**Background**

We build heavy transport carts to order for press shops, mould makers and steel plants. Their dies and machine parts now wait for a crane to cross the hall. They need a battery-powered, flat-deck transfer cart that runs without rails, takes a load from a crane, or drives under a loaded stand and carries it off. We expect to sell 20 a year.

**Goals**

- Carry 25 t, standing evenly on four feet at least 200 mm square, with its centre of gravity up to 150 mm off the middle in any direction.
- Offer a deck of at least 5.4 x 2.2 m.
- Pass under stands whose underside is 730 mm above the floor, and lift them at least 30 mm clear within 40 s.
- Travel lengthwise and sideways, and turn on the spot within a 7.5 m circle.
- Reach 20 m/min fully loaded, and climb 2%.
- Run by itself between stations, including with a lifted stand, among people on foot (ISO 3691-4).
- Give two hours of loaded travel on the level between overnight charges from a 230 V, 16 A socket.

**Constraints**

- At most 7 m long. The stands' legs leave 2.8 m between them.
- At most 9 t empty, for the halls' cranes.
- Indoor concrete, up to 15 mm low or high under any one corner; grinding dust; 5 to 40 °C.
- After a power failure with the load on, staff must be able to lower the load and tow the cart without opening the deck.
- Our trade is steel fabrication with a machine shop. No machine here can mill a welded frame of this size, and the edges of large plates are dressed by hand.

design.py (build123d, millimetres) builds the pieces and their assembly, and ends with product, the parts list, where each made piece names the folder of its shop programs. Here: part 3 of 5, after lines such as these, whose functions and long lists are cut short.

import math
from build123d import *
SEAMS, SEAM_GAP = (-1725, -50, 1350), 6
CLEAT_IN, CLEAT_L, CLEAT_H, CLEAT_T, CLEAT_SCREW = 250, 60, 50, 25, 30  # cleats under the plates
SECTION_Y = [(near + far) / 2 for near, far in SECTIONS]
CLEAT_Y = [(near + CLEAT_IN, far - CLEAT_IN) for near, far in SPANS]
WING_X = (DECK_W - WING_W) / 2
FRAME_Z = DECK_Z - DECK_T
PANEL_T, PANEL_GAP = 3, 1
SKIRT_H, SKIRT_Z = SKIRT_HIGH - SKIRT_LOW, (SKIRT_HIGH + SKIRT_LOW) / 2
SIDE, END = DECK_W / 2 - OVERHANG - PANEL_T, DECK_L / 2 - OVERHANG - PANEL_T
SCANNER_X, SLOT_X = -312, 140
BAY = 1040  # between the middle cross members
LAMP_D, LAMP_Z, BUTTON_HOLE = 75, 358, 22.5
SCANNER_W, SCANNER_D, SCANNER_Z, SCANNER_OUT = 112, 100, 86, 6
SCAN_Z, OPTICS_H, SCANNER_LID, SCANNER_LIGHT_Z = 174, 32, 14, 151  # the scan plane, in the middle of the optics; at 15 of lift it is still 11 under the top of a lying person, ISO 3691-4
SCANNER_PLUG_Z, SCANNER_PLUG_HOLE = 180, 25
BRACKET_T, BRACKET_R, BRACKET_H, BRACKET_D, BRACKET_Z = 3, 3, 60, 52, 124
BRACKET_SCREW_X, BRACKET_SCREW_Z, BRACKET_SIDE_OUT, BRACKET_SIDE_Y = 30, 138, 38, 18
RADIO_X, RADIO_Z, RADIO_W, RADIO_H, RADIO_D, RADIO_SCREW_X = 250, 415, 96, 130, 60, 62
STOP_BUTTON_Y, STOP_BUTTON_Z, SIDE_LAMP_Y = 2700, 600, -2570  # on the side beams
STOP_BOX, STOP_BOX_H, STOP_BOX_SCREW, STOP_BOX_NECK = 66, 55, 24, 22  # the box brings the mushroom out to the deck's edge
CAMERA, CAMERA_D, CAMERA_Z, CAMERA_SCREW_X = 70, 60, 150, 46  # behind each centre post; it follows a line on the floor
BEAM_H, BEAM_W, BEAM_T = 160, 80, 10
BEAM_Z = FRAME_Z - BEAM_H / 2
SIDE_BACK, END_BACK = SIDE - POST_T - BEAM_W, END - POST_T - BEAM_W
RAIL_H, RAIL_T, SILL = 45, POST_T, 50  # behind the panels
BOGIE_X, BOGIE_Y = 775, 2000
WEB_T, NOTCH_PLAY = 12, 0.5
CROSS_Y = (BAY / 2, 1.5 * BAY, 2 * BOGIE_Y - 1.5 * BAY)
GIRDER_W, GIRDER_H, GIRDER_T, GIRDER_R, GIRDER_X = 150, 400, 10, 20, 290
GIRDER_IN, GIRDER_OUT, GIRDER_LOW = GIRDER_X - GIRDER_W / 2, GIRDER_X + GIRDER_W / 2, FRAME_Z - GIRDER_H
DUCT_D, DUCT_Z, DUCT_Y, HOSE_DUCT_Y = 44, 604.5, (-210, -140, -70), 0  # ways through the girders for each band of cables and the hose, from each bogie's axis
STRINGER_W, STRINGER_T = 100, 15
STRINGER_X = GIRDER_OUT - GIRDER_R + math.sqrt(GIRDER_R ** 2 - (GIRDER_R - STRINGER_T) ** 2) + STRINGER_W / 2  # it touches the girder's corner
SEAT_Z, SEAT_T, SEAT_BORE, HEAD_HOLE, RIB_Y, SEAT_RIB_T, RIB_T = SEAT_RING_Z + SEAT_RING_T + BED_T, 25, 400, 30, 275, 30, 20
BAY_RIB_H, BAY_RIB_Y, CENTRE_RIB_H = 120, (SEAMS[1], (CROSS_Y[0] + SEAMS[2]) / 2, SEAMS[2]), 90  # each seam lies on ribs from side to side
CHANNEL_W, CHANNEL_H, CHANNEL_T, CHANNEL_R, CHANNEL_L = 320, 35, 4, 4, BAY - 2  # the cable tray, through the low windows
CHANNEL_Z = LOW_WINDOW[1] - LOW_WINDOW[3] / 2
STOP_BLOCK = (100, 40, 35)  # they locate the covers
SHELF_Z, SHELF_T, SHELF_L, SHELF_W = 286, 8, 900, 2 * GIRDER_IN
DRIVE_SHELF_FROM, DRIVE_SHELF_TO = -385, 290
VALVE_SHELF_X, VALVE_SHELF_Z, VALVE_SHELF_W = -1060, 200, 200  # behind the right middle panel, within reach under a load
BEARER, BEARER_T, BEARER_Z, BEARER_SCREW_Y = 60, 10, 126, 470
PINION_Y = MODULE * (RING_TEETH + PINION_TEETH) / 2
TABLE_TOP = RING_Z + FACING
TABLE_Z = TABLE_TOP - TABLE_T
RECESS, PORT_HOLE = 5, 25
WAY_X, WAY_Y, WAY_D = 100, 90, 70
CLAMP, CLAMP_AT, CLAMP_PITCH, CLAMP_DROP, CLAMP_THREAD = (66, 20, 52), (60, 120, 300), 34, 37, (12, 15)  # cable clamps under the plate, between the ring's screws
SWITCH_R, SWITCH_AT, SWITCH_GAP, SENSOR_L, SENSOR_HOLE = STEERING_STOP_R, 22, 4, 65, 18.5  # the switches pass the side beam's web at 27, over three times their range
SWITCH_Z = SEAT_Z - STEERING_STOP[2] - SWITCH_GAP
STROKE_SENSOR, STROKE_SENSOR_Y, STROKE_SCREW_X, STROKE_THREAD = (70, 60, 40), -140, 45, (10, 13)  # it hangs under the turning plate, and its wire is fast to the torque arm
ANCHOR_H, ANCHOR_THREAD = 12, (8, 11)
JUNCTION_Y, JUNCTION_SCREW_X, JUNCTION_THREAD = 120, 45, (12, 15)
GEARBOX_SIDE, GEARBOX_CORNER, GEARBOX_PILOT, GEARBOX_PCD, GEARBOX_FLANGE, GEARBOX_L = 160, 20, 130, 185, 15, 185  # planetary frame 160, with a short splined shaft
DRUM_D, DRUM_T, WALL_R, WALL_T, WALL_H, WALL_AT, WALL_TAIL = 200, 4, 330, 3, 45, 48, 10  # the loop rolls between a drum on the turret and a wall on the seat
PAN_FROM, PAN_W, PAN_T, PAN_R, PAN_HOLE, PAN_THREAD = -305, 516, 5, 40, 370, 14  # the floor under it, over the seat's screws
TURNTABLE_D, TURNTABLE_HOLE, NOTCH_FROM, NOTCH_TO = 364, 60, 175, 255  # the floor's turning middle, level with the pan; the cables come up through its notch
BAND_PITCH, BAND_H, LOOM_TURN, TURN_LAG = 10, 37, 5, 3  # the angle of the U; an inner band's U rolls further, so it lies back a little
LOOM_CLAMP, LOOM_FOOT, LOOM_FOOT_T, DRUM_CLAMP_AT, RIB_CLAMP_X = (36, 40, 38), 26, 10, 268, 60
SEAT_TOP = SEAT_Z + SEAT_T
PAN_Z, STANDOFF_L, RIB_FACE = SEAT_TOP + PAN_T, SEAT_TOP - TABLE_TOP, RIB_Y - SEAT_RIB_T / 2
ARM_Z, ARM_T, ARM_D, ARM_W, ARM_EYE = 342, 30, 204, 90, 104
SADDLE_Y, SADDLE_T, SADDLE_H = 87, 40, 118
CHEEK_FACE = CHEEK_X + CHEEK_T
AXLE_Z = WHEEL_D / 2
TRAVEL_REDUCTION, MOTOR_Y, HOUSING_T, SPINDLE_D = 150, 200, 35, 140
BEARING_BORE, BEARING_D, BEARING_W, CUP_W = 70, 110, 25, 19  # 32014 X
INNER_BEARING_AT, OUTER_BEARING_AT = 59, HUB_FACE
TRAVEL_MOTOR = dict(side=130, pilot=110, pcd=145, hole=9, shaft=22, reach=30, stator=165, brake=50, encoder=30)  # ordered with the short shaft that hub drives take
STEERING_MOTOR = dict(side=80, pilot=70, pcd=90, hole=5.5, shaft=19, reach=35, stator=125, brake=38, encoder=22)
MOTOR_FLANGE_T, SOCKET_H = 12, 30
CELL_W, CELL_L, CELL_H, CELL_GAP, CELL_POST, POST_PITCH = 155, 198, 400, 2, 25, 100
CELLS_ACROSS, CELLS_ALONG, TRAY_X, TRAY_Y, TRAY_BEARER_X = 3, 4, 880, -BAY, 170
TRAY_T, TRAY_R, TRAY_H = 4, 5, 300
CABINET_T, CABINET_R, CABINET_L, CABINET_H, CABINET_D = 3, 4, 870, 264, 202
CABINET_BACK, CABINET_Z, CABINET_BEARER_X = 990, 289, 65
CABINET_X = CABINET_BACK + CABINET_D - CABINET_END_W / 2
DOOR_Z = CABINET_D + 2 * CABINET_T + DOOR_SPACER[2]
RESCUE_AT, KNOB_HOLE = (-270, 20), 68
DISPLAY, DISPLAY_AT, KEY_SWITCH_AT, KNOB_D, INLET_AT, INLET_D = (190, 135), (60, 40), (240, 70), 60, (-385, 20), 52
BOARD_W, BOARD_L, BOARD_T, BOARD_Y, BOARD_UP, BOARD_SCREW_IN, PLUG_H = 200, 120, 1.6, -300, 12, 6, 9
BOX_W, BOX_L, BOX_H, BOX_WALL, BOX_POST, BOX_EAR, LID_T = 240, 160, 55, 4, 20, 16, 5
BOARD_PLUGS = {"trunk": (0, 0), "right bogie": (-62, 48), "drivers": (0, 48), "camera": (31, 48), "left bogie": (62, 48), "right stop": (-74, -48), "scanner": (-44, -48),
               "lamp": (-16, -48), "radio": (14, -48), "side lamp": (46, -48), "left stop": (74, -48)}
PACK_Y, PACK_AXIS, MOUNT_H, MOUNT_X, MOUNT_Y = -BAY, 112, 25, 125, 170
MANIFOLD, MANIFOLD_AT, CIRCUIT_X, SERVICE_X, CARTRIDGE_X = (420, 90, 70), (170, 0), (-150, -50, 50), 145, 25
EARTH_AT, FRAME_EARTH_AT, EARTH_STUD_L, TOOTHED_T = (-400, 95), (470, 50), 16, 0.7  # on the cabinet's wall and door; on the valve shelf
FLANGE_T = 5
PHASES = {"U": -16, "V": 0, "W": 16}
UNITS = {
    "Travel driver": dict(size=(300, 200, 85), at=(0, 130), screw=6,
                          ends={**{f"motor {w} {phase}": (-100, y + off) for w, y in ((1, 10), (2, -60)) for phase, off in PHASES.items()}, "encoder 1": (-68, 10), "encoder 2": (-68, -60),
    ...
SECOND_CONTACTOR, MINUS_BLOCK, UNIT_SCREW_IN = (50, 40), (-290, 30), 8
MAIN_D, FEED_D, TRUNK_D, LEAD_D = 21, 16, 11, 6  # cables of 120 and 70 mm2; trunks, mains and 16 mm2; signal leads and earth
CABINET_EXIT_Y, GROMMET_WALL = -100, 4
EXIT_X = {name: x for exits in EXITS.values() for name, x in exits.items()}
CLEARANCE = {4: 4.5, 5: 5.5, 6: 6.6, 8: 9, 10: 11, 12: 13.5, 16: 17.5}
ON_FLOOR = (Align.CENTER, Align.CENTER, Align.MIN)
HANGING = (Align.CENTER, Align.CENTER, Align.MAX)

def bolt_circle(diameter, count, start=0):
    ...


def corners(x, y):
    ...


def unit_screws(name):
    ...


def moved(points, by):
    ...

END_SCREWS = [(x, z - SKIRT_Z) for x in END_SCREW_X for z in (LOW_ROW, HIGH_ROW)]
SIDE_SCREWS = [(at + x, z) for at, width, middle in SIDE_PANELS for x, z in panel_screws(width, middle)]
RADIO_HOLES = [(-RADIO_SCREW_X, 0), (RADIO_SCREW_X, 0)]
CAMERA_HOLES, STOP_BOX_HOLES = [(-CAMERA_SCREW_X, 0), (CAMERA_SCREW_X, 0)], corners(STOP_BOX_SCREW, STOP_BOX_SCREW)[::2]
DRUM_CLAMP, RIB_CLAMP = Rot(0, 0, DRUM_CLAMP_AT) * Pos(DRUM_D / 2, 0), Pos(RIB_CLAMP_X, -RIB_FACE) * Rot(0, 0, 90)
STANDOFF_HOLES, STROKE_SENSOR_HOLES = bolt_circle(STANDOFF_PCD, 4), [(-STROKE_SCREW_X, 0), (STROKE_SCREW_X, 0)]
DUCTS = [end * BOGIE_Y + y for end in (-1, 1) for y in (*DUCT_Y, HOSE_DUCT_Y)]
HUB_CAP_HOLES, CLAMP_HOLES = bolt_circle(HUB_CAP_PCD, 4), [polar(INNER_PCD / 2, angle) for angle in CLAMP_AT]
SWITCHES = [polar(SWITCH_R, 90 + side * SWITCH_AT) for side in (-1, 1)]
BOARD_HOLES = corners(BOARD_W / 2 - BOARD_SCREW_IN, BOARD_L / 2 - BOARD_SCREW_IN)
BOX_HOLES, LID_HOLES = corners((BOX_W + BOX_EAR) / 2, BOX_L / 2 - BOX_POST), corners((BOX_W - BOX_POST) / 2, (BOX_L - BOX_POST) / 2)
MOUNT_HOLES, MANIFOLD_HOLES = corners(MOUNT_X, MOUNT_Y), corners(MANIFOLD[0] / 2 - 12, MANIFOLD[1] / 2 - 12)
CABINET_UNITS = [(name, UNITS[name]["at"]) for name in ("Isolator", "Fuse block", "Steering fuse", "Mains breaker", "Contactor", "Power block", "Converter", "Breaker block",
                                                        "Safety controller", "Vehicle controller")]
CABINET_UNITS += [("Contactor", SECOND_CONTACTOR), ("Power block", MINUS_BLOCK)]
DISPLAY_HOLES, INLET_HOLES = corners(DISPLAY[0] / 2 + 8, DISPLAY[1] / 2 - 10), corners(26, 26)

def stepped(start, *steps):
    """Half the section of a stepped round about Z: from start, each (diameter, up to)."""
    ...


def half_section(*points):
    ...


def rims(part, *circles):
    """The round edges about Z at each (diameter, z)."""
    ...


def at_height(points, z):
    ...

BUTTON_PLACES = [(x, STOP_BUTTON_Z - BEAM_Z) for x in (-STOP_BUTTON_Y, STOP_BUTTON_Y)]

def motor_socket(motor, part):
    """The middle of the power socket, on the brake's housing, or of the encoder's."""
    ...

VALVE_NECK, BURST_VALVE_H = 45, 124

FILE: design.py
PACK_PORTS = {"pressure": (35, 60, PACK_AXIS + 85), "return": (-35, 60, PACK_AXIS + 85), "motor": (-60, 290, PACK_AXIS + 120), "filler": (0, -250, PACK_AXIS + 120)}
TERMINAL_BOX = 34


def make_power_pack():
    """Tank, pump block and motor in line along Y, on a foot plate."""
    with BuildPart() as pack:
        with BuildSketch():
            RectangleRounded(2 * MOUNT_X + 40, 2 * MOUNT_Y + 40, 15)
            with Locations(*MOUNT_HOLES):
                Circle(CLEARANCE[8] / 2, mode=Mode.SUBTRACT)
        extrude(amount=FLANGE_T)
        with Locations((0, 60, 0)):
            Box(140, 90, PACK_AXIS + 70, align=ON_FLOOR)
        with BuildSketch(Plane.XZ.offset(-15)):
            with Locations((0, PACK_AXIS)):
                Circle(100)
        extrude(amount=450)
        fillet(pack.edges().filter_by(GeomType.CIRCLE).sort_by(Axis.Y)[0], 25)
        with BuildSketch(Plane.XZ.offset(-105)):
            with Locations((0, PACK_AXIS)):
                Circle(80)
        extrude(amount=-260)
        for port, diameter in (("pressure", 22), ("return", 22), ("motor", TERMINAL_BOX), ("filler", 44)):
            with Locations(PACK_PORTS[port]):
                Cylinder(diameter / 2, 100, align=HANGING)
    return pack.part


def make_rubber_mount():
    with BuildPart() as mount:
        revolve(stepped(-12, (8, 0), (40, MOUNT_H)), Axis.Z)
        with Locations((0, 0, MOUNT_H)):
            Hole(8 / 2, 10)
    return mount.part


# The circuits are: rear right, both left cylinders, front right
HOSE_X = {"rear right": CIRCUIT_X[0], "rear left": CIRCUIT_X[1] - 20, "front left": CIRCUIT_X[1] + 20, "front right": CIRCUIT_X[2], "return": SERVICE_X - 20, "pressure": SERVICE_X + 20}
MANIFOLD_PORTS = {name: (x, MANIFOLD[1] / 2, MANIFOLD[2] / 2) for name, x in HOSE_X.items()}
HOLDING_PORTS, FLOW_PORTS = ([Pos(x + side * CARTRIDGE_X, 12, MANIFOLD[2]) for x in CIRCUIT_X] for side in (-1, 1))
LOWERING_PORT, GAUGE_PORTS = Pos(SERVICE_X, 12, MANIFOLD[2]), [Pos(x, -28, MANIFOLD[2]) for x in CIRCUIT_X]
*COCK_PORTS, HAND_PUMP_PORT = [Pos(x, -MANIFOLD[1] / 2, 25) * Rot(90, 0, 0) for x in (*CIRCUIT_X, SERVICE_X)]
CAVITIES = [*HOLDING_PORTS, *FLOW_PORTS, LOWERING_PORT, *COCK_PORTS, HAND_PUMP_PORT]
CAVITY_D, CAVITY_L, CARTRIDGE_L, SEAT_VALVE_H, FLOW_VALVE_H = 20, 25, 22, 62, 78  # cavities M20 x 1.5
G14, GAUGE_L = 13.157, 55  # port G1/4, ISO 228


def make_manifold():
    """In each circuit the oil goes from the pump through a flow valve and a holding valve to the hose; sensor and rescue cock lie on the hose's side. The galleries are left out"""
    with BuildPart() as block:
        Box(*MANIFOLD, align=ON_FLOOR)
        with Locations(*MANIFOLD_HOLES):
            Hole(CLEARANCE[8] / 2)
        with Locations(*CAVITIES):
            Hole(CAVITY_D / 2, CAVITY_L)
        with Locations(*GAUGE_PORTS):
            Hole(G14 / 2, 15)
    return block.part


def cartridge(*steps):
    """A valve that is screwed into a cavity at Z = 0, with each (diameter, up to) over its hexagon."""
    with BuildPart() as valve:
        revolve(stepped(-CARTRIDGE_L, (CAVITY_D, 12), *steps), Axis.Z)
        with BuildSketch():
            RegularPolygon(24 / 2, 6, major_radius=False)
        extrude(amount=10)
    return valve.part


def make_solenoid_valve(height):
    return cartridge((36, height - 8), (16, height))


def make_rescue_cock():
    return cartridge((10, 30), (32, 44))


def make_hand_pump():
    """With the socket for its lever, and the knob of its release."""
    with BuildPart() as pump:
        add(cartridge((38, 55), (24, 70)))
        with Locations((0, 0, 40)):
            Cylinder(11, 70, align=ON_FLOOR, rotation=(-90, 0, 0))
        with Locations(Pos(0, 70, 40) * Rot(-90, 0, 0)):
            Hole(8, 45)
    return pump.part


def make_pressure_sensor():
    with BuildPart() as sensor:
        revolve(stepped(-12, (G14, 0), (20, GAUGE_L - 12), (12, GAUGE_L)), Axis.Z)
        with BuildSketch():
            RegularPolygon(22 / 2, 6, major_radius=False)
        extrude(amount=10)
    return sensor.part


# Bought: electrics

TERMINAL_H = 20


def make_unit(name):
    """A box on a flange, with its terminals and sockets on top."""
    width, length, height = UNITS[name]["size"]
    with BuildPart() as unit:
        with BuildSketch():
            RectangleRounded(width, length, 4)
            with Locations(*unit_screws(name)):
                Circle(CLEARANCE[UNITS[name]["screw"]] / 2, mode=Mode.SUBTRACT)
        extrude(amount=FLANGE_T)
        with BuildSketch():
            RectangleRounded(width - 4 * UNIT_SCREW_IN + 2, length - 2, 4)
        extrude(amount=height)
        with Locations(*at_height(UNITS[name]["ends"].values(), height - 5)):
            Cylinder(7, TERMINAL_H + 5, align=ON_FLOOR)
        if name == "Isolator":
            revolve(stepped(height, (10, DOOR_Z - 15), (KNOB_D, DOOR_Z + 5)), Axis.Z)
            with Locations((0, 0, DOOR_Z + 5)):
                Box(14, KNOB_D - 4, 18, align=ON_FLOOR)
    return unit.part


CELL_POSTS = [(0, -POST_PITCH / 2), (0, POST_PITCH / 2)]
MAIN_FUSE = (36, 50, 40)


def make_cell():
    with BuildPart() as cell:
        with BuildSketch():
            RectangleRounded(CELL_W, CELL_L, 5)
        extrude(amount=CELL_H)
        with Locations(*at_height(CELL_POSTS, CELL_H)):
            Cylinder(14, CELL_POST, align=ON_FLOOR)
        with Locations((CELL_W / 4, 0, CELL_H)):
            Cylinder(17, 12, align=ON_FLOOR)
        with Locations(*at_height(CELL_POSTS, CELL_H + CELL_POST)):
            Hole(10 / 2, 18)
    return cell.part


def make_main_fuse():
    """Under its cover; its bolt goes into the cell's post, and the cable leaves toward +Y."""
    with BuildPart() as fuse:
        with BuildSketch():
            RectangleRounded(*MAIN_FUSE[:2], 5)
        extrude(amount=MAIN_FUSE[2])
        Cylinder(10 / 2, 14, align=HANGING)
    return fuse.part


def make_limit_switch():
    """A barrel M18 x 1 with its face on Z = 0 and its socket below."""
    with BuildPart() as sensor:
        revolve(stepped(-SENSOR_L, (12, 10 - SENSOR_L), (18, 0)), Axis.Z)
    return sensor.part


STROKE_SOCKET = (-STROKE_SENSOR[0] / 2 - 12, -20, STROKE_SENSOR[2] - 12)


def make_stroke_sensor():
    """Its flange bears on Z = 0, and the wire leaves by the nozzle on top."""
    with BuildPart() as sensor:
        with BuildSketch():
            RectangleRounded(2 * STROKE_SCREW_X + 16, 20, 5)
            with Locations(*STROKE_SENSOR_HOLES):
                Circle(CLEARANCE[5] / 2, mode=Mode.SUBTRACT)
        extrude(amount=FLANGE_T)
        with BuildSketch():
            RectangleRounded(*STROKE_SENSOR[:2], 4)
        extrude(amount=STROKE_SENSOR[2])
        Cylinder(5, STROKE_SENSOR[2] + 5, align=ON_FLOOR)
        with Locations(STROKE_SOCKET):
            Cylinder(6, 14, align=ON_FLOOR, rotation=(0, 90, 0))
    return sensor.part


def make_wire_anchor():
    with BuildPart() as anchor:
        revolve(stepped(-6, (4, ANCHOR_H)), Axis.Z)
        with BuildSketch():
            RegularPolygon(7 / 2, 6, major_radius=False)
        extrude(amount=4)
    return anchor.part


JUNCTION_H = 20
JUNCTION_PORTS = {"left switch": 27, "trunk": 9, "stroke": -9, "right switch": -27}


def make_junction_box():
    with BuildPart() as box:
        with BuildSketch():
            RectangleRounded(2 * JUNCTION_SCREW_X + 16, 28, 6)
            with Locations((-JUNCTION_SCREW_X, 0), (JUNCTION_SCREW_X, 0)):
                Circle(CLEARANCE[5] / 2, mode=Mode.SUBTRACT)
        extrude(amount=JUNCTION_H - 4)
        with Locations(*[(x, 0) for x in JUNCTION_PORTS.values()]):
            Cylinder(5.5, JUNCTION_H, align=ON_FLOOR)
    return box.part


SCANNER_SCREWS = [(side * SCANNER_W / 2, -BRACKET_SIDE_OUT, BRACKET_Z + y) for side in (-1, 1) for y in (-BRACKET_SIDE_Y, BRACKET_SIDE_Y)]
SCANNER_AXIS = SCANNER_OUT + SCANNER_D - SCANNER_W / 2 + 4


def make_scanner():
    """Drawn at its height, looking toward -Y: the housing, and on it the optics' hood and lid."""
    low, high = SCAN_Z - OPTICS_H / 2, SCAN_Z + OPTICS_H / 2
    with BuildPart() as scanner:
        with BuildSketch(Plane.XY.offset(SCANNER_Z)) as outline:
            with Locations((0, -SCANNER_OUT)):
                Rectangle(SCANNER_W, SCANNER_D, align=(Align.CENTER, Align.MAX))
            fillet(outline.vertices().group_by(Axis.Y)[0], 45)
        extrude(amount=low - SCANNER_Z)
        hood = half_section((0, low), (42, low), (47, high), (48, high), (48, high + SCANNER_LID), (0, high + SCANNER_LID))
        revolve(Pos(0, -SCANNER_AXIS) * hood, Axis((0, -SCANNER_AXIS, 0), (0, 0, 1)))
        with Locations((0, -SCANNER_OUT, SCANNER_Z)):
            Box(40, 22, high + SCANNER_LID / 2 - SCANNER_Z, align=(Align.CENTER, Align.MAX, Align.MIN))
        with Locations(*[Pos(p) * Rot(0, math.copysign(90, p[0]), 0) for p in SCANNER_SCREWS]):
            Hole(5 / 2, 10)
        add(make_scanner_light(), mode=Mode.SUBTRACT)
    return scanner.part


def make_scanner_light():
    with BuildPart() as light:
        with BuildSketch(Plane.XZ.offset(SCANNER_OUT + SCANNER_D)):
            with Locations((0, SCANNER_LIGHT_Z)):
                SlotOverall(21, 11)
        extrude(amount=-3)
    return light.part


STEM_L = 28


def make_lamp():
    """A dome on a bezel, with a stem M22 x 1.5 through the wall."""
    with BuildPart() as lamp:
        revolve(stepped(-STEM_L, (22, 0), (LAMP_D, 8), (LAMP_D - 14, 36)), Axis.Z)
        fillet(rims(lamp, (LAMP_D - 14, 36)), 26)
        fillet(rims(lamp, (LAMP_D, 8)), 4)
    return lamp.part


def make_stop_button():
    """In its box, whose screws lie in wells; the cable leaves by a gland in the back."""
    with BuildPart() as button:
        with BuildSketch():
            RectangleRounded(STOP_BOX, STOP_BOX, 6)
        extrude(amount=STOP_BOX_H)
        revolve(stepped(-STOP_BOX_NECK, (20, 0), (30, STOP_BOX_H + 10), (18, STOP_BOX_H + 20), (40, STOP_BOX_H + 34)), Axis.Z)
        fillet(rims(button, (40, STOP_BOX_H + 34)), 8)
        with Locations(*at_height(STOP_BOX_HOLES, STOP_BOX_H)):
            CounterBoreHole(CLEARANCE[5] / 2, 10 / 2, STOP_BOX_H - FLANGE_T)
    return button.part


def make_line_camera():
    """Its flange bears on Z = 0; the lens looks toward -Y, and the socket is on top."""
    with BuildPart() as camera:
        with BuildSketch():
            RectangleRounded(2 * CAMERA_SCREW_X + 20, CAMERA / 2, 5)
            with Locations(*CAMERA_HOLES):
                Circle(CLEARANCE[6] / 2, mode=Mode.SUBTRACT)
        extrude(amount=FLANGE_T)
        with BuildSketch():
            RectangleRounded(CAMERA, CAMERA, 5)
        extrude(amount=CAMERA_D)
        for side, diameter in ((-1, 44), (1, 12)):
            with Locations((0, side * CAMERA / 2, CAMERA_D / 2)):
                Cylinder(diameter / 2, 20, rotation=(90, 0, 0))
    return camera.part


def make_node_box():
    """With bosses for the board, posts for the lid's screws, and an ear at each end."""
    with BuildPart() as box:
        with BuildSketch():
            RectangleRounded(BOX_W, BOX_L, 8)
        extrude(amount=BOX_H)
        with BuildSketch(Plane.XY.offset(BOX_WALL)):
            RectangleRounded(BOX_W - 2 * BOX_WALL, BOX_L - 2 * BOX_WALL, 4)
            with Locations(*LID_HOLES):
                Circle(BOX_POST / 2, mode=Mode.SUBTRACT)
        extrude(amount=BOX_H, mode=Mode.SUBTRACT)
        with Locations(*[(side * (BOX_W + BOX_EAR) / 2, 0) for side in (-1, 1)]):
            Box(BOX_EAR, BOX_L - BOX_POST, FLANGE_T, align=ON_FLOOR)
        with Locations(*BOARD_HOLES):
            Cylinder(9 / 2, BOARD_UP, align=ON_FLOOR)
        with Locations(*at_height(BOARD_HOLES, BOARD_UP)):
            Hole(4 / 2, 9)
        with Locations(*at_height(LID_HOLES, BOX_H)):
            Hole(5 / 2, 14)
        with Locations(*BOX_HOLES):
            Hole(CLEARANCE[6] / 2)
    return box.part


LEAD_GLANDS = [at for name, at in BOARD_PLUGS.items() if name != "trunk"]


def make_node_lid():
    """A gland stands over each of the board's plugs."""
    with BuildPart() as lid:
        with BuildSketch():
            RectangleRounded(BOX_W, BOX_L, 8)
            for diameter, holes in ((CLEARANCE[5], LID_HOLES), (16, LEAD_GLANDS), (20, [BOARD_PLUGS["trunk"]])):
                with Locations(*holes):
                    Circle(diameter / 2, mode=Mode.SUBTRACT)
        extrude(amount=LID_T)
    return lid.part


def make_key_switch():
    with BuildPart() as switch:
        revolve(stepped(-STEM_L, (22, 0), (30, 10)), Axis.Z)
        with Locations((0, 0, 10)):
            Box(3, 20, 18, align=ON_FLOOR)
    return switch.part


def make_rescue_socket():
    with BuildPart() as socket:
        revolve(stepped(-STEM_L, (22, 0), (30, 4), (26, 18)), Axis.Z)
        chamfer(rims(socket, (26, 18)), 2)
    return socket.part


DISPLAY_DEPTH = 35


def make_display():
    with BuildPart() as display:
        Box(*DISPLAY, DISPLAY_DEPTH, align=HANGING)
        with BuildSketch():
            RectangleRounded(DISPLAY[0] + 28, DISPLAY[1] + 14, 5)
            with Locations(*DISPLAY_HOLES):
                Circle(CLEARANCE[4] / 2, mode=Mode.SUBTRACT)
        extrude(amount=6)
        with Locations((0, 0, 6)):
            Box(DISPLAY[0] - 35, DISPLAY[1] - 45, 1, align=HANGING, mode=Mode.SUBTRACT)
    return display.part


def make_mains_inlet():
    with BuildPart() as inlet:
        with BuildSketch():
            RectangleRounded(66, 66, 5)
            with Locations(*INLET_HOLES):
                Circle(CLEARANCE[4] / 2, mode=Mode.SUBTRACT)
        extrude(amount=6)
        revolve(stepped(-STEM_L, (INLET_D, 34)), Axis.Z)
        with Locations((0, 0, 34)):
            Hole(44 / 2, 28)
        with Locations(*at_height(bolt_circle(17.5, 3, 30), 0)):
            Cylinder(2.5, 30, align=ON_FLOOR)
    return inlet.part


def make_radio():
    with BuildPart() as radio:
        with BuildSketch():
            RectangleRounded(2 * RADIO_SCREW_X + 20, RADIO_H / 2, 5)
            with Locations(*RADIO_HOLES):
                Circle(CLEARANCE[6] / 2, mode=Mode.SUBTRACT)
        extrude(amount=FLANGE_T)
        with BuildSketch():
            RectangleRounded(RADIO_W, RADIO_H, 8)
        extrude(amount=RADIO_D)
        with BuildSketch(Plane.XZ):
            with Locations((RADIO_W / 3, RADIO_D / 2)):
                Circle(5)
        extrude(amount=RADIO_H / 2 + 110)
    return radio.part


# Places. The front is at -Y, and the cart's left side at +X.

def on(bases, *places):
    return [base * place for base in bases for place in places]


def spots(points, z=0, turn=Rot()):
    return [Pos(x, y, z) * turn for x, y in points]


def wall(angle, out):
    """An upright face, out from the middle: X to the right, Y up from the floor, Z outward."""
    return Rot(0, 0, angle) * Pos(0, -out, 0) * UPRIGHT


UPRIGHT, OVER, HERE = Rot(90, 0, 0), Rot(180, 0, 0), Location()
ACROSS = Rot(0, 0, 90) * UPRIGHT
BOTH = [HERE, Rot(0, 0, 180)]
ENDS, SIDES = [wall(0, END), wall(180, END)], [wall(90, SIDE), wall(270, SIDE)]
END_WEBS, SIDE_WEBS = [wall(angle, END_BACK + BEAM_T) for angle in (0, 180)], [wall(angle, SIDE_BACK + BEAM_T) for angle in (90, 270)]
CROSS_AT = sorted(side * y for side in (-1, 1) for y in CROSS_Y)
GUARDS = on(BOTH, Pos(SCANNER_X, -END - PANEL_T, 0))
RADIOS = on(END_WEBS, Pos(RADIO_X, RADIO_Z, -BEAM_T))
DECKS = [Pos(0, y, FRAME_Z) for y in SECTION_Y]
WINGS = [turn * Pos(WING_X, 0, 0) for turn in BOTH]
BUTTONS = on(SIDE_WEBS, *spots(moved(BUTTON_PLACES, (0, BEAM_Z))))
SIDE_LAMPS = on(SIDE_WEBS, Pos(SIDE_LAMP_Y, BEAM_Z))
END_LAMPS = on(ENDS, Pos(SCANNER_X, LAMP_Z, PANEL_T))
CAMERAS = on(ENDS, Pos(0, CAMERA_Z, -RAIL_T - BEAM_W) * Rot(0, 180, 0))
OUTRIGGERS = on(BOTH, *[Pos(x + WEB_T / 2, -CROSS_Y[2] - WEB_T / 2, FRAME_Z - STRINGER_T) * Rot(0, 0, 180) * ACROSS for x in (STRINGER_X, -STRINGER_X)])
PANEL_SCREWS = on(ENDS, *spots(moved(END_SCREWS, (0, SKIRT_Z)), PANEL_T)) + on(SIDES, *spots(moved(SIDE_SCREWS, (0, SKIRT_Z)), PANEL_T))
DECK_SCREWS = [SIDE_WEBS[side] * Pos(hand * y, FRAME_Z - CLEAT_SCREW) for pair in CLEAT_Y for side, hand in enumerate((1, -1)) for y in pair]
COVER_STOP_Y = [y + toward * (STOP_BLOCK[1] / 2 + 2) for y, toward in ((-END_BACK, 1), (-CROSS_Y[2] - WEB_T / 2, -1), (SEAMS[0] + RIB_T / 2, 1))]
COVER_STOPS = [Pos(0, y, FRAME_Z - STOP_BLOCK[2] / 2) for section, at in zip((0, 0, 1), COVER_STOP_Y) for y in (at, 2 * SECTION_Y[section] - at)]  # in pairs: a cover fits either way round

# Front right and rear left are driven; front left and rear right idle
BOGIE_NAMES = ("front right", "rear left", "front left", "rear right")
BOGIES = [turn * Pos(x, -BOGIE_Y, 0) for x in (-BOGIE_X, BOGIE_X) for turn in BOTH]
SEATS = [Pos(bogie.position.X, bogie.position.Y, SEAT_Z) * BOTH[bogie.position.X < 0] for bogie in BOGIES]
RIBS = [seat * Pos(GIRDER_OUT - BOGIE_X, y + SEAT_RIB_T / 2, FRAME_Z - SEAT_Z) * UPRIGHT for seat in SEATS for y in (-RIB_Y, RIB_Y)]
BAY_RIBS = [Pos(0, y, FRAME_Z) * turn * Pos(GIRDER_OUT, RIB_T / 2, 0) * UPRIGHT for turn in BOTH for y in BAY_RIB_Y]
OVER_BATTERIES = on([Pos(0, TRAY_Y, FRAME_Z)], *BOTH)
PANS = on(SEATS, Pos(0, 0, SEAT_T + PAN_T))
LOOM_CLAMPS = on(PANS, DRUM_CLAMP, RIB_CLAMP)
STROKE_SENSORS, WIRE_ANCHORS = on(BOGIES, Pos(0, STROKE_SENSOR_Y, TABLE_Z) * OVER), on(BOGIES, Pos(0, STROKE_SENSOR_Y, ARM_Z + ARM_T))
AXLES = on(BOGIES, *on(BOTH, Pos(CHEEK_FACE, 0, AXLE_Z) * ACROSS))
DRIVEN, IDLE = AXLES[:4], AXLES[4:]
TRUNNIONS = on(BOGIES, *on(BOTH, Pos(0, -SADDLE_Y, AXLE_Z) * UPRIGHT))
TRAVEL_MOTORS = on(DRIVEN, Pos(MOTOR_Y, 0, 0))
GEARBOXES = on(BOGIES, Pos(0, PINION_Y, TABLE_Z) * Rot(0, 0, -90))
STEERING_MOTORS = on(GEARBOXES, Pos(0, 0, -GEARBOX_L))
BEARINGS = on(IDLE, Pos(0, 0, INNER_BEARING_AT), Pos(0, 0, OUTER_BEARING_AT + BEARING_W) * OVER)
CLAMPS = [bogie * Pos(x, y, TABLE_Z) * BOTH[x < 0] for k, bogie in enumerate(BOGIES) for x, y in (CLAMP_HOLES if k < 2 else CLAMP_HOLES[:1])]
DUCT_BUSHES = [wall(angle, GIRDER_IN) * Pos(x, DUCT_Z) * OVER for angle in (90, 270) for x in DUCTS]

DRIVE_BAYS = on(BOTH, Pos(0, -BOGIE_Y, SHELF_Z))
PUMP_BAY, CHARGER_BAY, VALVE_BAY = Pos(0, PACK_Y, SHELF_Z), Pos(0, BAY, SHELF_Z), Pos(VALVE_SHELF_X, 0, VALVE_SHELF_Z) * Rot(0, 0, -90)
UNDER = Pos(0, 0, -SHELF_T)
PACK, VALVE_BLOCK_AT = PUMP_BAY * Pos(0, 0, MOUNT_H), VALVE_BAY * Pos(MANIFOLD_AT)
NODE_BOXES = on(DRIVE_BAYS, Pos(0, BOARD_Y, 0))
BOARDS, NODE_LIDS = on(NODE_BOXES, Pos(0, 0, BOARD_UP)), on(NODE_BOXES, Pos(0, 0, BOX_H + LID_T))
TRAYS = [Pos(side * TRAY_X, TRAY_Y, BEARER_Z) for side in (1, -1)]
CELL_GRID = [((i - (CELLS_ACROSS - 1) / 2) * (CELL_W + CELL_GAP), (j - (CELLS_ALONG - 1) / 2) * (CELL_L + CELL_GAP)) for i in range(CELLS_ACROSS) for j in range(CELLS_ALONG)]
PLUS_POST = TRAYS[0] * Pos(CELL_GRID[-1][0], CELL_GRID[0][1] - POST_PITCH / 2, TRAY_T + CELL_H + CELL_POST) * Rot(0, 0, 90)
CABINET_FOOT = Pos(CABINET_X, 0, BEARER_Z)
CABINET = wall(90, CABINET_BACK) * Pos(0, CABINET_Z, 0)
DOOR_FRAME, DOOR = CABINET * Pos(0, 0, CABINET_D + CABINET_T), CABINET * Pos(0, 0, DOOR_Z)
BEARERS = [foot * Pos(x - BEARER / 2, 0, 0) * Rot(0, 0, 90) * OVER
           for foot, half in ((TRAYS[0], TRAY_BEARER_X), (TRAYS[1], TRAY_BEARER_X), (CABINET_FOOT, CABINET_BEARER_X)) for x in (-half, half)]
FOOT_BOLTS = on(TRAYS, *spots(corners(TRAY_BEARER_X, BEARER_SCREW_Y), TRAY_T)) + on([CABINET_FOOT], *spots(corners(CABINET_BEARER_X, BEARER_SCREW_Y), CABINET_T))
PANEL_NUTS = [*on(END_LAMPS, Pos(0, 0, -PANEL_T) * OVER), *on(SIDE_LAMPS, Pos(0, 0, -BEAM_T) * OVER), *on([DOOR], *spots((KEY_SWITCH_AT, RESCUE_AT), -CABINET_T, OVER))]
EARTHS = [(CABINET * Pos(EARTH_AT), CABINET_T), (DOOR * Pos(*EARTH_AT, -CABINET_T) * OVER, CABINET_T), (VALVE_BAY * Pos(FRAME_EARTH_AT), SHELF_T)]  # each stud's face, and its wall
UNIT_AT = {name: on(bays, Pos(UNITS[name]["at"]))
           for name, bays in (("Travel driver", DRIVE_BAYS), ("Steering driver", DRIVE_BAYS), ("Pump controller", [VALVE_BAY]), ("Charger", [CHARGER_BAY]))}
SHELF_UNITS = list(UNIT_AT)
UNIT_AT |= {name: [CABINET * Pos(at) for other, at in CABINET_UNITS if other == name] for name, _ in CABINET_UNITS}


# Cables and hoses
#
# 48 V rail: 24 cells, 560 Ah -> fuse 500 A on the plus post -> isolator -> fuse block -> two contactors in series -> plus block; the battery's minus -> minus block (120 mm2, 500 A).
#   Travel and steering take 420 A together, and 720 A for 10 s at most; the pump runs only at a standstill.
#   From the fuse block, live with the contactors open: the converter (15 A) and the charger (63 A).
#   From the plus block, 70 mm2 pairs: each end's travel driver (fuse 250 A, for 210 A) and the pump controller (125 A). Through the steering fuses, 63 A, on 16 mm2: each steering driver,
#   whose minus is the travel driver's. Every fuse that stops the cart lies in the cabinet, but for the one on the battery.
#   Travel motors, 75 A and 150 A peak: travel driver, three single cores of 16 mm2. Steering motors, 30 A: steering driver, three of 6 mm2. All are chain cables, made to flex at 7.5 diameters.
#   Each safety encoder and brake: its driver, on one screened hybrid cable. The brakes are lifted by the drivers' 24 V outputs, which they make from this rail.
#   Pump motor: pump controller, 2 x 25 mm2.
# 24 V rail: converter, 20 A -> breaker block -> safety controller (2 A) -> vehicle controller (2 A; display, key switch, pump controller's logic and bus) and a trunk to each node board (2 x 6 A).
#   Node board, with fuses for the 24 V and both safe channels: scanner, line camera, radio, lamps, stop buttons, the drivers' logic, bus and safe-torque-off,
#   and by one cable for each bogie its two limit switches and its stroke sensor. So drivers and sensors stay on the bus with the contactors open.
#   The manifold's seven coils, fed from behind the contactors, and its three pressure sensors: pump controller.
# Mains, 230 V, for charging only: inlet -> breaker 16 A, 30 mA -> charger. The inlet's earth goes to the cabinet's stud, and from there to the door's and the frame's.
#   While the charger has mains, its interlock contact is open, and the safety controller holds the contactors off.
# Guidance: the leading line camera follows a line painted on the floor and reads the code tags at the stations.
# Lift: both left cylinders share one circuit, so the cart stands on three points and a warped floor moves no load between the bogies. Each circuit's flow valve is steered by
#   the strokes and meters its oil up and down whatever its load: 3.4 L/min a cylinder. The holding valves open only to lift or lower. No gas is stored, so nothing drops when they do.
#   Travel is released only with every piston 3 or more off both ends, so the pressure sensors always weigh the load. Over 90 bar in a circuit, 5345 kg on a tyre,
#   travel and further lift are cut out: 25 t may lie 270 aside or 350 along.
# Stop: buttons, scanners and radio reach the safety controller on two channels through the trunks. The drives ramp down; then it drops both contactors and both safe channels,
#   so the drives lose torque, the brakes fall in and the holding valves shut.
#   It picks each scanner's field from speed, steering angles and strokes, which all come from two-channel sensors over CANopen Safety (PL d); a lost or unequal signal stops the cart.
#   The scanners see neither the flanks nor, over 15 of lift, a lying person: sideways, on the spot or raised, the cart only creeps, and only while the operator holds the radio's button.
# Rescue, with no power and the load on: behind the right middle panel, a cock for each circuit and a hand pump with its release lower or raise the deck.
#   24 V from outside, through a hold-to-run button into the socket on the cabinet's door, reaches the travel or the steering brakes through diodes at the drivers' plugs,
#   past their electronics. The cart is then towed by its hoist rings.

BLACK_LEAD, RED_LEAD, MOTOR_LEAD, ENCODER_LEAD, SIGNAL_LEAD, HOSE = "black rubber", "red plastic", "#e8701a plastic", "#2f9a45 plastic", "grey plastic", "black rubber"
EARTH_LEAD = "#9ccb2b plastic"
BEND = 3.2  # radius, in diameters
TRAVEL_CORE_D, STEERING_CORE_D, FEEDBACK_D, HOSE_D = 9.5, 7, 8, 13
PUMP_HOSE_D = 17  # hose DN10 between power pack and manifold, for the oil of all four cylinders
CABLES = []


def leg(body, place, *points):
    return [(body, (place * Pos(*p)).position, None) for p in points]


def fixed(*points, place=HERE):
    return leg("frame", place, *points)


def on_curve(body, place, at, way):
    """A stop with a direction of its own."""
    there, ahead = ((place * Pos(p)).position for p in (Vector(at), Vector(at) + Vector(way)))
    return [(body, there, ahead - there)]


def course(d, *legs):
    """Straight runs, with each corner rounded for that diameter."""
    bodies, points, tangents = zip(*(stop for stops in legs for stop in stops))
    runs = [b - a for a, b in zip(points, points[1:])]
    ways = [run.normalized() for run in runs]
    needs = [0, *(0 if tangent else max(2, BEND * d * math.tan(math.radians(a.get_angle(b)) / 2)) for a, b, tangent in zip(ways, ways[1:], tangents[1:])), 0]
    room = [min(1, (run.length - 1) / (needs[k] + needs[k + 1] + 0.001)) for k, run in enumerate(runs)]
    through = [(bodies[0], points[0], tangents[0] or ways[0])]
    for k in range(1, len(runs)):
        back = needs[k] * min(room[k - 1], room[k])
        through += [(bodies[k], points[k] - ways[k - 1] * back, ways[k - 1])] * (back > 1) + [(bodies[k], points[k] + ways[k] * back, tangents[k] or ways[k])]
    return through + [(bodies[-1], points[-1], ways[-1])]


def lay(d, finish, *legs, start=()):
    through = [*start, *course(d, *legs)]
    CABLES.append({"d": d, "finish": finish, "through": [[body, [round(v, 2) for v in at], [round(v, 4) for v in way]] for body, at, way in through]})


def trefoil(d, *legs):
    """The courses of three cores that are tied together; they end level, the first lowest."""
    middle = course(1.2 * d, *legs)
    cores, up, last = ([], [], []), Vector(0, 0, 1), middle[-1][2]
    for body, at, way in reversed(middle):
        up, last = up - (way + last) * (up.dot(way) / (1 + way.dot(last))), way
        for core, (x, y) in zip(cores, bolt_circle(2 * d / math.sqrt(3), 3, -120)):
            core.insert(0, (body, at + way.cross(up) * x + up * y, way))
    return cores


def terminal(name, end, k=0, lead=None):
    """The way onto a unit's terminal from lead above its mounting face."""
    x, y = UNITS[name]["ends"][end]
    return fixed((x, y, lead), (x, y, UNITS[name]["size"][2] + TERMINAL_H), place=UNIT_AT[name][k])


def plug(name, k, level):
    """The way down from that height through its gland onto a plug of a node board."""
    x, y = BOARD_PLUGS[name]
    return fixed((x, y, level - SHELF_Z - BOARD_UP), (x, y, BOARD_T + PLUG_H), place=BOARDS[k])


# The loom over each bogie is laced into upright bands, one for each motor. They are tied round the standoffs, climb through the turntable's notch and are clamped to the drum.
# From there they roll in a U of 90 to 110 radius, 9 diameters at least, between drum and wall; the U goes a quarter as far as the bogie steers.
LOW_BAND_Z, CLIMB_FROM, CLIMB_TO, LEAVE_R = SEAT_TOP - BAND_H - 6, NOTCH_FROM + 10, NOTCH_TO - 5, 95
PLANS = [seat * Pos(0, 0, -SEAT_Z) for seat in SEATS]
TURRETS = [f"{name} turret" for name in BOGIE_NAMES]


def drum_lane(band):
    return DRUM_D / 2 + (band + 0.5) * BAND_PITCH


def bearing(k, stops):
    """The angle on the seat at which a cable comes up, counted back from the notch."""
    at = (PLANS[k].inverse() * Pos(stops[-1][1])).position
    return (math.degrees(math.atan2(at.Y, at.X)) - CLIMB_FROM) % 360 + CLIMB_FROM - 360


def duct(k, y, z):
    """From a bogie's seat through the girder."""
    return fixed((GIRDER_OUT + 90 - BOGIE_X, y, z), (GIRDER_IN - 35 - BOGIE_X, y, z), place=PLANS[k])


def steering_loop(k, band, rises_at, up):
    """One cable of a band, that high in it: from under the turntable to the far side of the girder."""
    inner, z, turn = drum_lane(band), PAN_Z + up, LOOM_TURN - band * TURN_LAG
    gap = inner - DRUM_D / 2
    outer, along_rib = WALL_R - gap, gap - RIB_FACE
    leave = -math.degrees(math.asin((RIB_FACE - LEAVE_R) / (WALL_R - LEAVE_R)))

    def stop(body, at, z, heading):
        return on_curve(body, PLANS[k], (*at, z), polar(1, heading))

    tied = [(angle, LOW_BAND_Z + up) for angle in range(CLIMB_FROM, round(rises_at) + 40, -50)][::-1]
    wound = [(angle, z) for angle in (CLIMB_TO, DRUM_CLAMP_AT + 10, (DRUM_CLAMP_AT + 370 + turn) / 2, turn)]
    way = [point for angle, level in tied + wound for point in stop(TURRETS[k], polar(inner, angle), level, angle + 90)]
    way += stop("frame", moved([polar((outer - inner) / 2, turn + 90)], polar((outer + inner) / 2, turn))[0], z, turn)
    for angle in (turn, leave):
        way += stop("frame", polar(outer, angle), z, angle - 90)
    way += stop("frame", (polar(WALL_R - LEAVE_R, leave)[0], along_rib), z, 180)
    return way + fixed((-100, along_rib, z), place=PLANS[k]) + duct(k, DUCT_Y[band], z)


def beyond_duct(k, band, up):
    """The way on from the duct, and its height over the drive shelf: a driven bogie's steering band dives and passes the travel motors' terminals."""
    level = PAN_Z + up - SHELF_Z
    if k < 2 and band == 0:
        return fixed((-25, -DUCT_Y[0], level - 90), (-25, -20, level - 90), place=DRIVE_BAYS[k]), level - 90
    return [], level


def lay_on_band(k, band, up, finish, stops, arrive):
    """A round cable that comes up outside the bands, and is laced on top of one; arrive gives its last stops from a height."""
    angle, (onward, level) = bearing(k, stops), beyond_duct(k, band, up)
    lay(FEEDBACK_D, finish, stops, leg(TURRETS[k], PLANS[k], (*polar(drum_lane(band) + 30, angle), LOW_BAND_Z + up)), steering_loop(k, band, angle, up), onward, arrive(level))

def lay_motor(k, band, d, power, feedback, driver, motor, encoder):
    """Three cores and the cable for encoder and brake, from their stops under the turning plate to those terminals of a driver."""
    angle = bearing(k, power)
    riser = leg(TURRETS[k], PLANS[k], *[(*polar(drum_lane(band) + out, angle + on_by), LOW_BAND_Z + 1.5 * d) for out, on_by in ((12, 0), (9, 20))])
    for n, (phase, core) in enumerate(zip(PHASES, trefoil(d, power, riser))):
        onward, level = beyond_duct(k, band, (n + 0.5) * d)
        lay(d, MOTOR_LEAD, steering_loop(k, band, angle + 10, (n + 0.5) * d), onward, terminal(driver, f"{motor} {phase}", k % 2, level), start=core)
    lay_on_band(k, band, 3 * d + FEEDBACK_D / 2, ENCODER_LEAD, feedback, lambda level: terminal(driver, encoder, k % 2, level))


UNDER_TABLE, OVER_TABLE = TABLE_Z - CLAMP_DROP, TABLE_TOP + 35
CLAMP_X, CLAMP_Y = CLAMP_HOLES[0]
POWER_X, ENCODER_X = CLAMP_X - CLAMP_PITCH / 2, CLAMP_X + CLAMP_PITCH / 2
BOW_R = 85
UNDER_RIBS, HOSE_LANE, OVER_LOOM = 520, 140, PAN_Z + BAND_H + 10

# Each bogie: steering motor, travel motors, sensors, and the hose
for k, (name, bogie, turret) in enumerate(zip(BOGIE_NAMES, BOGIES, TURRETS)):
    yoke, end, hand = f"{name} yoke", k % 2, "right" if k < 2 else "left"

    ways = []
    for part, x, lane in (("brake", 104, POWER_X), ("encoder", 130, ENCODER_X)):
        start = (STEERING_MOTORS[k] * Pos(motor_socket(STEERING_MOTOR, part) + Vector(0, SOCKET_H / 2, 0))).position
        ways += [leg(turret, HERE, start) + leg(turret, bogie, (x, PINION_Y, start.Z), (x, PINION_Y, 300), (lane, CLAMP_Y + 55, UNDER_TABLE), (lane, WAY_Y, UNDER_TABLE))]
    lay_motor(k, 0, STEERING_CORE_D, *ways, "Steering driver", f"{hand} motor", f"{hand} encoder")

    # Between plug and clamp each travel cable lies in a C, which opens as the cylinder lifts
    for w, turn in enumerate(BOTH if k < 2 else ()):
        ways, place = [], bogie * turn
        for part, lane, (bow, y) in (("brake", -POWER_X, (-175, 275)), ("encoder", -ENCODER_X, (-200, 245))):
            x, _, z = at = (Pos(CHEEK_FACE, MOTOR_Y, AXLE_Z) * ACROSS * Pos(motor_socket(TRAVEL_MOTOR, part) + Vector(SOCKET_H / 2, 0, 0))).position
            ways += [leg(yoke, place, at, (x, y, z)) + on_curve(yoke, place, (bow, y, UNDER_TABLE - 2 * BOW_R), (-1, 0, 0)) + on_curve(yoke, place, (bow - BOW_R, y, UNDER_TABLE - BOW_R), (0, 0, 1))
                     + on_curve(turret, place, (bow, y, UNDER_TABLE), (1, 0, 0)) + leg(turret, place, (lane, y, UNDER_TABLE), (lane, WAY_Y, UNDER_TABLE))]
        lay_motor(k, w + 1, TRAVEL_CORE_D, *ways, "Travel driver", f"motor {w + 1}", f"encoder {w + 1}")

    ports = {port: [(x, JUNCTION_Y, OVER_TABLE), (x, JUNCTION_Y, TABLE_TOP + JUNCTION_H)] for port, x in JUNCTION_PORTS.items()}
    for (x, y), port in zip(SWITCHES, ("left switch", "right switch")):
        way, beside, level = (math.copysign(WAY_X + 4, x), WAY_Y + 22), math.copysign(CLAMP_X + 50, x), TABLE_Z - 17
        lay(4, SIGNAL_LEAD, leg(turret, bogie, (x, y, SWITCH_Z - SENSOR_L), (x, y, UNDER_TABLE - 4), (beside * 1.2, y, UNDER_TABLE - 4), (beside * 1.2, y, level), (beside, y - 70, level),
                                (beside, CLAMP_Y - 30, level), (*way, level), (*way, OVER_TABLE), *ports[port]))
    x, y, z = STROKE_SOCKET
    way, socket = (-WAY_X, -WAY_Y - 15), (x, STROKE_SENSOR_Y - y, TABLE_Z - z)
    lay(4, SIGNAL_LEAD, leg(turret, bogie, socket, (x - 25, *socket[1:]), (*way, socket[2]), (*way, OVER_TABLE), (-40, -20, OVER_TABLE), (-40, JUNCTION_Y - 35, OVER_TABLE), *ports["stroke"]))
    lay(1, "steel", leg(turret, STROKE_SENSORS[k], (0, 0, STROKE_SENSOR[2] + 5)), leg(f"{name} barrel", WIRE_ANCHORS[k], (0, 0, ANCHOR_H)))
    lay_on_band(k, 0, BAND_H - FEEDBACK_D / 2, SIGNAL_LEAD, leg(turret, bogie, *ports["trunk"][::-1]), lambda level: plug(f"{hand} bogie", end, SHELF_Z + level))

    # Hose DN6 from the manifold under the right girder, through the high windows and over the loom, to the swivel on the rod
    port, (side, toward) = (VALVE_BLOCK_AT * Pos(MANIFOLD_PORTS[name])).position, (math.copysign(1, at) for at in tuple(bogie.position)[:2])
    lane = side * HOSE_LANE
    lay(HOSE_D, HOSE, fixed(port, (-HOSE_LANE, port.Y, port.Z), *[(x, port.Y, UNDER_RIBS) for x in sorted({-HOSE_LANE, lane})], (lane, toward * (BOGIE_Y - 100), UNDER_RIBS), (lane, toward * BOGIE_Y, DUCT_Z)),
        fixed((-290, HOSE_DUCT_Y, DUCT_Z), (-210, 0, OVER_LOOM), (0, 0, OVER_LOOM), place=PLANS[k]), leg(turret, bogie, (0, 0, TABLE_Z + RECESS + BURST_VALVE_H)))

# Power pack and manifold
UNDER_GIRDER = GIRDER_LOW - 30


def to_pump_controller(end, x):
    """From there over the cable tray, under the right girder and onto that terminal."""
    way = terminal("Pump controller", end, lead=160)
    over = way[0][1]
    return fixed((x, over.Y, UNDER_GIRDER), (-GIRDER_OUT - 150, over.Y, UNDER_GIRDER), (over.X + 200, over.Y, over.Z)) + way


for name in ("pressure", "return"):
    (x, y, z), port = PACK_PORTS[name], (VALVE_BLOCK_AT * Pos(MANIFOLD_PORTS[name])).position
    lay(PUMP_HOSE_D, HOSE, fixed((x, y, z), (x, y, z + 70), place=PACK),
        fixed((x, port.Y, UNDER_RIBS - 10), (x, port.Y, UNDER_GIRDER), (-GIRDER_OUT - 150, port.Y, UNDER_GIRDER), (port.X + 200, port.Y, port.Z), port))
x, y, _ = PACK_PORTS["motor"]
way = to_pump_controller("motor", x)
lay(20, BLACK_LEAD, fixed((x, PACK_Y + y + TERMINAL_BOX / 2, UNDER_RIBS + 5), (x, PACK_Y + y + 100, UNDER_RIBS + 5), (x, PACK_Y + y + 330, UNDER_RIBS + 20), (x, way[0][1].Y, UNDER_RIBS + 20)), way)
COILS = [*(coil for pair in zip(HOLDING_PORTS, FLOW_PORTS) for coil in zip(pair, (SEAT_VALVE_H, FLOW_VALVE_H))), (LOWERING_PORT, SEAT_VALVE_H)]
for end, d, plugs in (("valves", 5, COILS), ("sensors", 4, [(port, GAUGE_L) for port in GAUGE_PORTS])):
    for n, (port, height) in enumerate(plugs):
        level = 170 + 6 * n
        lay(d, SIGNAL_LEAD, fixed((0, 0, height), (0, 0, level - MANIFOLD[2]), place=VALVE_BLOCK_AT * port), terminal("Pump controller", end, lead=level))


def cabinet_exit(x, lead):
    """From lead in front of the back wall out through it."""
    return fixed((x, CABINET_EXIT_Y, lead), (x, CABINET_EXIT_Y, -90), place=CABINET)


def in_tray(d, *points):
    return fixed(*[(x, y, CHANNEL_Z + CHANNEL_T + d / 2) for x, y in points])


def into_tray(exit_x, lead, lane, d):
    """Out of the cabinet, under the girder, and down into a lane of the cable tray."""
    return cabinet_exit(exit_x, lead) + fixed((GIRDER_OUT + 150, exit_x, UNDER_GIRDER), (min(lane + 60, GIRDER_IN - 40), exit_x, UNDER_GIRDER)) + in_tray(d, (lane, exit_x))


def from_cabinet(name, end, k, exit_x, lead, lane, d):
    return terminal(name, end, k, lead)[::-1] + into_tray(exit_x, lead, lane, d)


def up_to_unit(name, end, k, lane, rise, top, d):
    """Along a lane of the cable tray, up past the shelf's edge and onto a terminal."""
    return in_tray(d, (lane, rise)) + fixed((lane, rise, SHELF_Z + top)) + terminal(name, end, k, top)


def across_to_valves(end, lane, d):
    way = to_pump_controller(end, lane - 60)
    return in_tray(d, (lane, way[0][1].Y)) + way


# The 48 V feeds lie in the tray under the shelves
DRIVE_RISE = BOGIE_Y - 360
for k, (pole, finish) in enumerate((("plus", RED_LEAD), ("minus", BLACK_LEAD))):
    block, side = (UNITS["Power block"]["at"], MINUS_BLOCK)[k], 1 - 2 * k
    for branch, lane, unit in (("front", 20 * side, ("Travel driver", 0, -DRIVE_RISE, 170)), ("rear", 20 * k - 20, ("Travel driver", 1, DRIVE_RISE, 170)),
                               ("pump", 40 * side, None), ("charger", 60 * side, ("Charger", 0, 720, 255))):
        source, exit_x = ("Power block", branch, k), block[0] + UNITS["Power block"]["ends"][branch][0]
        if (pole, branch) == ("plus", "charger"):
            source, exit_x = ("Fuse block", branch, 0), EXIT_X["charger plus"]
        onward = up_to_unit(unit[0], pole, unit[1], lane, *unit[2:], FEED_D) if unit else across_to_valves(pole, lane, FEED_D)
        lay(FEED_D, finish, from_cabinet(*source, exit_x, 135, lane, FEED_D), onward)
lay(TRUNK_D, RED_LEAD, terminal("Power block", "steering", lead=106)[::-1], fixed((0, 20, 106), (80, -59, 106), place=CABINET), terminal("Steering fuse", "in", lead=106))
for end, (name, side) in enumerate((("front", 1), ("rear", -1))):
    lay(TRUNK_D, RED_LEAD, from_cabinet("Steering fuse", name, 0, EXIT_X[f"{name} steering"], 140, 125 * side, TRUNK_D),
        up_to_unit("Steering driver", "plus", end, 125 * side, -side * DRIVE_RISE, 175, TRUNK_D))
    lay(TRUNK_D, BLACK_LEAD, terminal("Travel driver", "minus out", end, 150)[::-1], terminal("Steering driver", "minus", end, 150))
    lay(LEAD_D, SIGNAL_LEAD, fixed((*RESCUE_AT, -STEM_L), (*RESCUE_AT, 163 - DOOR_Z), place=DOOR), into_tray(EXIT_X[f"{name} release"], 163, 142 * side, LEAD_D),
        up_to_unit("Travel driver", "release", end, 142 * side, -side * DRIVE_RISE, 135, LEAD_D))
    lay(LEAD_D, SIGNAL_LEAD, terminal("Travel driver", "release out", end, 135)[::-1], terminal("Steering driver", "release", end, 135))

# Each end: the trunk to its node board, and the leads from there
for end, turn in enumerate(BOTH):
    name, side = ("front", "rear")[end], 2 * end - 1
    lane, riser = 80 * side, side * (BOGIE_Y - DRIVE_SHELF_FROM + 24)
    lay(TRUNK_D, SIGNAL_LEAD, from_cabinet("Safety controller", name, 0, EXIT_X[f"{name} trunk"], 165, lane, TRUNK_D),
        in_tray(TRUNK_D, (lane, side * BOGIE_Y), (0, riser - 150 * side), (0, riser)), fixed((0, riser, 425)), plug("trunk", end, 425))
    lay(6, SIGNAL_LEAD, plug("drivers", end, 405)[::-1], terminal("Steering driver", "bus", end, 405 - SHELF_Z))
    lay(6, SIGNAL_LEAD, terminal("Steering driver", "bus out", end, 140)[::-1], terminal("Travel driver", "bus", end, 140))
    for name, side, y, z, back in (("right stop", -1, -STOP_BUTTON_Y, STOP_BUTTON_Z, STOP_BOX_NECK), ("left stop", 1, -STOP_BUTTON_Y, STOP_BUTTON_Z, STOP_BOX_NECK),
                                   ("side lamp", 1, SIDE_LAMP_Y, BEAM_Z, STEM_L)):
        level = UNDER_RIBS + 15 * (name == "left stop")
        lay(6, SIGNAL_LEAD, plug(name, end, level)[::-1],
            fixed((BOARD_PLUGS[name][0], y, level), *[(side * x, y, z) for x, z in ((GIRDER_X, BEAM_Z), (BOGIE_X, BEAM_Z), (SIDE_BACK - 100, z), (SIDE_BACK + BEAM_T - back, z))], place=turn))
    radio_y, radio_z = -END_BACK - RADIO_D / 2, RADIO_Z - RADIO_H / 2
    camera_y = RAIL_T + BEAM_W + CAMERA_D / 2 - END
    for name, level, last in (("scanner", 430, [(SCANNER_X, -2800, SCANNER_PLUG_Z), (SCANNER_X, -END - PANEL_T - SCANNER_OUT, SCANNER_PLUG_Z)]),
                              ("lamp", 450, [(SCANNER_X, -2800, LAMP_Z), (SCANNER_X, -END - PANEL_T + STEM_L, LAMP_Z)]),
                              ("radio", 430, [(RADIO_X - 20, -2800, radio_z - 50), (RADIO_X - 20, radio_y, radio_z - 50), (RADIO_X - 20, radio_y, radio_z)]),
                              ("camera", 470, [(0, camera_y, CAMERA_Z + 150), (0, camera_y, CAMERA_Z + CAMERA / 2 + 10)])):
        lay(6, SIGNAL_LEAD, plug(name, end, level)[::-1], fixed((BOARD_PLUGS[name][0], -CROSS_Y[2] - 120, level), *last, place=turn))

# In the cabinet
for (first, a), (second, b) in ((("Isolator", 0), ("Fuse block", 0)), (("Fuse block", 0), ("Contactor", 0)), (("Contactor", 0), ("Contactor", 1)), (("Contactor", 1), ("Power block", 0))):
    height = UNITS[first]["size"][2] + TERMINAL_H / 2 + 1
    lay(MAIN_D, RED_LEAD, fixed((*moved([UNITS[first]["ends"]["out"]], (-7, 0))[0], height), place=UNIT_AT[first][a]),
        fixed((*moved([UNITS[second]["ends"]["in"]], (7, 0))[0], height), place=UNIT_AT[second][b]))
lay(6, RED_LEAD, terminal("Fuse block", "converter", lead=105)[::-1], fixed((190, 42, 105), (-170, 42, 105), place=CABINET), terminal("Converter", "plus", lead=105))
lay(6, BLACK_LEAD, terminal("Power block", "converter", 1, 105)[::-1], terminal("Converter", "minus", lead=105))
lay(8, SIGNAL_LEAD, terminal("Converter", "out", lead=160)[::-1], fixed((-200, 118, 160), (-20, 118, 160), place=CABINET), terminal("Breaker block", "in", lead=160))
lay(8, SIGNAL_LEAD, terminal("Breaker block", "out", lead=130)[::-1], fixed((-20, 118, 130), (-110, 118, 130), place=CABINET), terminal("Safety controller", "in", lead=130))
lay(6, SIGNAL_LEAD, terminal("Safety controller", "bus", lead=150)[::-1], fixed((0, 80, 150), place=CABINET), terminal("Vehicle controller", "bus", lead=150))
for k in (0, 1):
    lay(5, SIGNAL_LEAD, terminal("Safety controller", f"coil {k + 1}", lead=135 - 15 * k)[::-1], terminal("Contactor", "coil", k, 135 - 15 * k))
for end, (x, y), depth in (("display", (DISPLAY_AT[0] + 70, DISPLAY_AT[1]), DISPLAY_DEPTH), ("key", KEY_SWITCH_AT, STEM_L)):
    lay(5, SIGNAL_LEAD, terminal("Vehicle controller", end, lead=100)[::-1], fixed((x, y, -depth - 30), (x, y, -depth), place=DOOR))
lay(LEAD_D, SIGNAL_LEAD, from_cabinet("Vehicle controller", "pump", 0, EXIT_X["pump bus"], 120, 95, LEAD_D), across_to_valves("bus", 95, LEAD_D))
lay(LEAD_D, SIGNAL_LEAD, from_cabinet("Safety controller", "charger", 0, EXIT_X["interlock"], 160, 110, LEAD_D), up_to_unit("Charger", "interlock", 0, 110, 760, 220, LEAD_D))

# Mains and earth
lay(TRUNK_D, BLACK_LEAD, fixed((*INLET_AT, -STEM_L), (*INLET_AT, -STEM_L - 40), place=DOOR), terminal("Mains breaker", "in", lead=120))
lay(TRUNK_D, BLACK_LEAD, from_cabinet("Mains breaker", "out", 0, EXIT_X["mains"], 130, -100, TRUNK_D), up_to_unit("Charger", "mains", 0, -100, 1460, 240, TRUNK_D))


def earth(k, angle, out=25):
    """From an earth stud's nut sideways."""
    return fixed((*polar(5, angle), LEAD_D / 2), (*polar(out, angle), LEAD_D / 2), place=EARTHS[k][0])


lay(4, EARTH_LEAD, earth(0, -90, 45), fixed((*moved([INLET_AT], (0, 15))[0], -STEM_L - 30), (*moved([INLET_AT], (0, 15))[0], -STEM_L), place=DOOR))
lay(4, EARTH_LEAD, earth(0, 90), fixed((EARTH_AT[0], EARTH_AT[1] + 25, 100), (EARTH_AT[0] + 150, EARTH_AT[1] + 15, 150), place=CABINET), earth(1, 0, 150)[::-1])
lay(LEAD_D, EARTH_LEAD, earth(0, 180, 28), fixed((EARTH_AT[0] - 28, EARTH_AT[1], 100), place=CABINET), cabinet_exit(EXIT_X["earth"], 100),
    fixed((GIRDER_OUT + 150, -FRAME_EARTH_AT[0], VALVE_SHELF_Z + LEAD_D / 2)), earth(2, 90)[:1])

# The battery: in each tray the cells are linked in a zigzag, from the inner rear post to the outer front one
POST_TOP_Z, LINK_Z = TRAY_T + CELL_H + CELL_POST, TRAY_T + CELL_H + CELL_POST - 10
POSTS = []
for tray, outward in zip(TRAYS, (1, -1)):
    posts = []
    for column in range(CELLS_ACROSS):
        along = 1 if column % 2 else -1
        posts += [(outward * x, along * y + along * half) for x, y in CELL_GRID[column * CELLS_ALONG:(column + 1) * CELLS_ALONG] for half in (-POST_PITCH / 2, POST_PITCH / 2)]
    for a, b in zip(posts[1::2], posts[2::2]):
        step = (Vector(b) - Vector(a)).normalized() * 14
        lay(MAIN_D, BLACK_LEAD, fixed(Vector(*a, LINK_Z) + step, Vector(*b, LINK_Z) - step, place=tray))
    POSTS += [[(tray * Pos(*post, POST_TOP_Z)).position for post in (posts[0], posts[-1])]]
(left_inner, battery_plus), (right_inner, battery_minus) = POSTS
OVER_CELLS, BESIDE_TRAY, ALONG_TRAY, CROSSING = 623, 540, 590, 185


def off_post(post):
    return fixed(post, (post.X, post.Y, OVER_CELLS))


def to_cabinet(pole, level, turn_off):
    """Beside the left tray, through the side window and into the cabinet."""
    x = EXIT_X[pole]
    return fixed((ALONG_TRAY, TRAY_Y, level), (ALONG_TRAY, turn_off, level), (780, x, CABINET_Z + CABINET_EXIT_Y)) + cabinet_exit(x, 145)[:1]
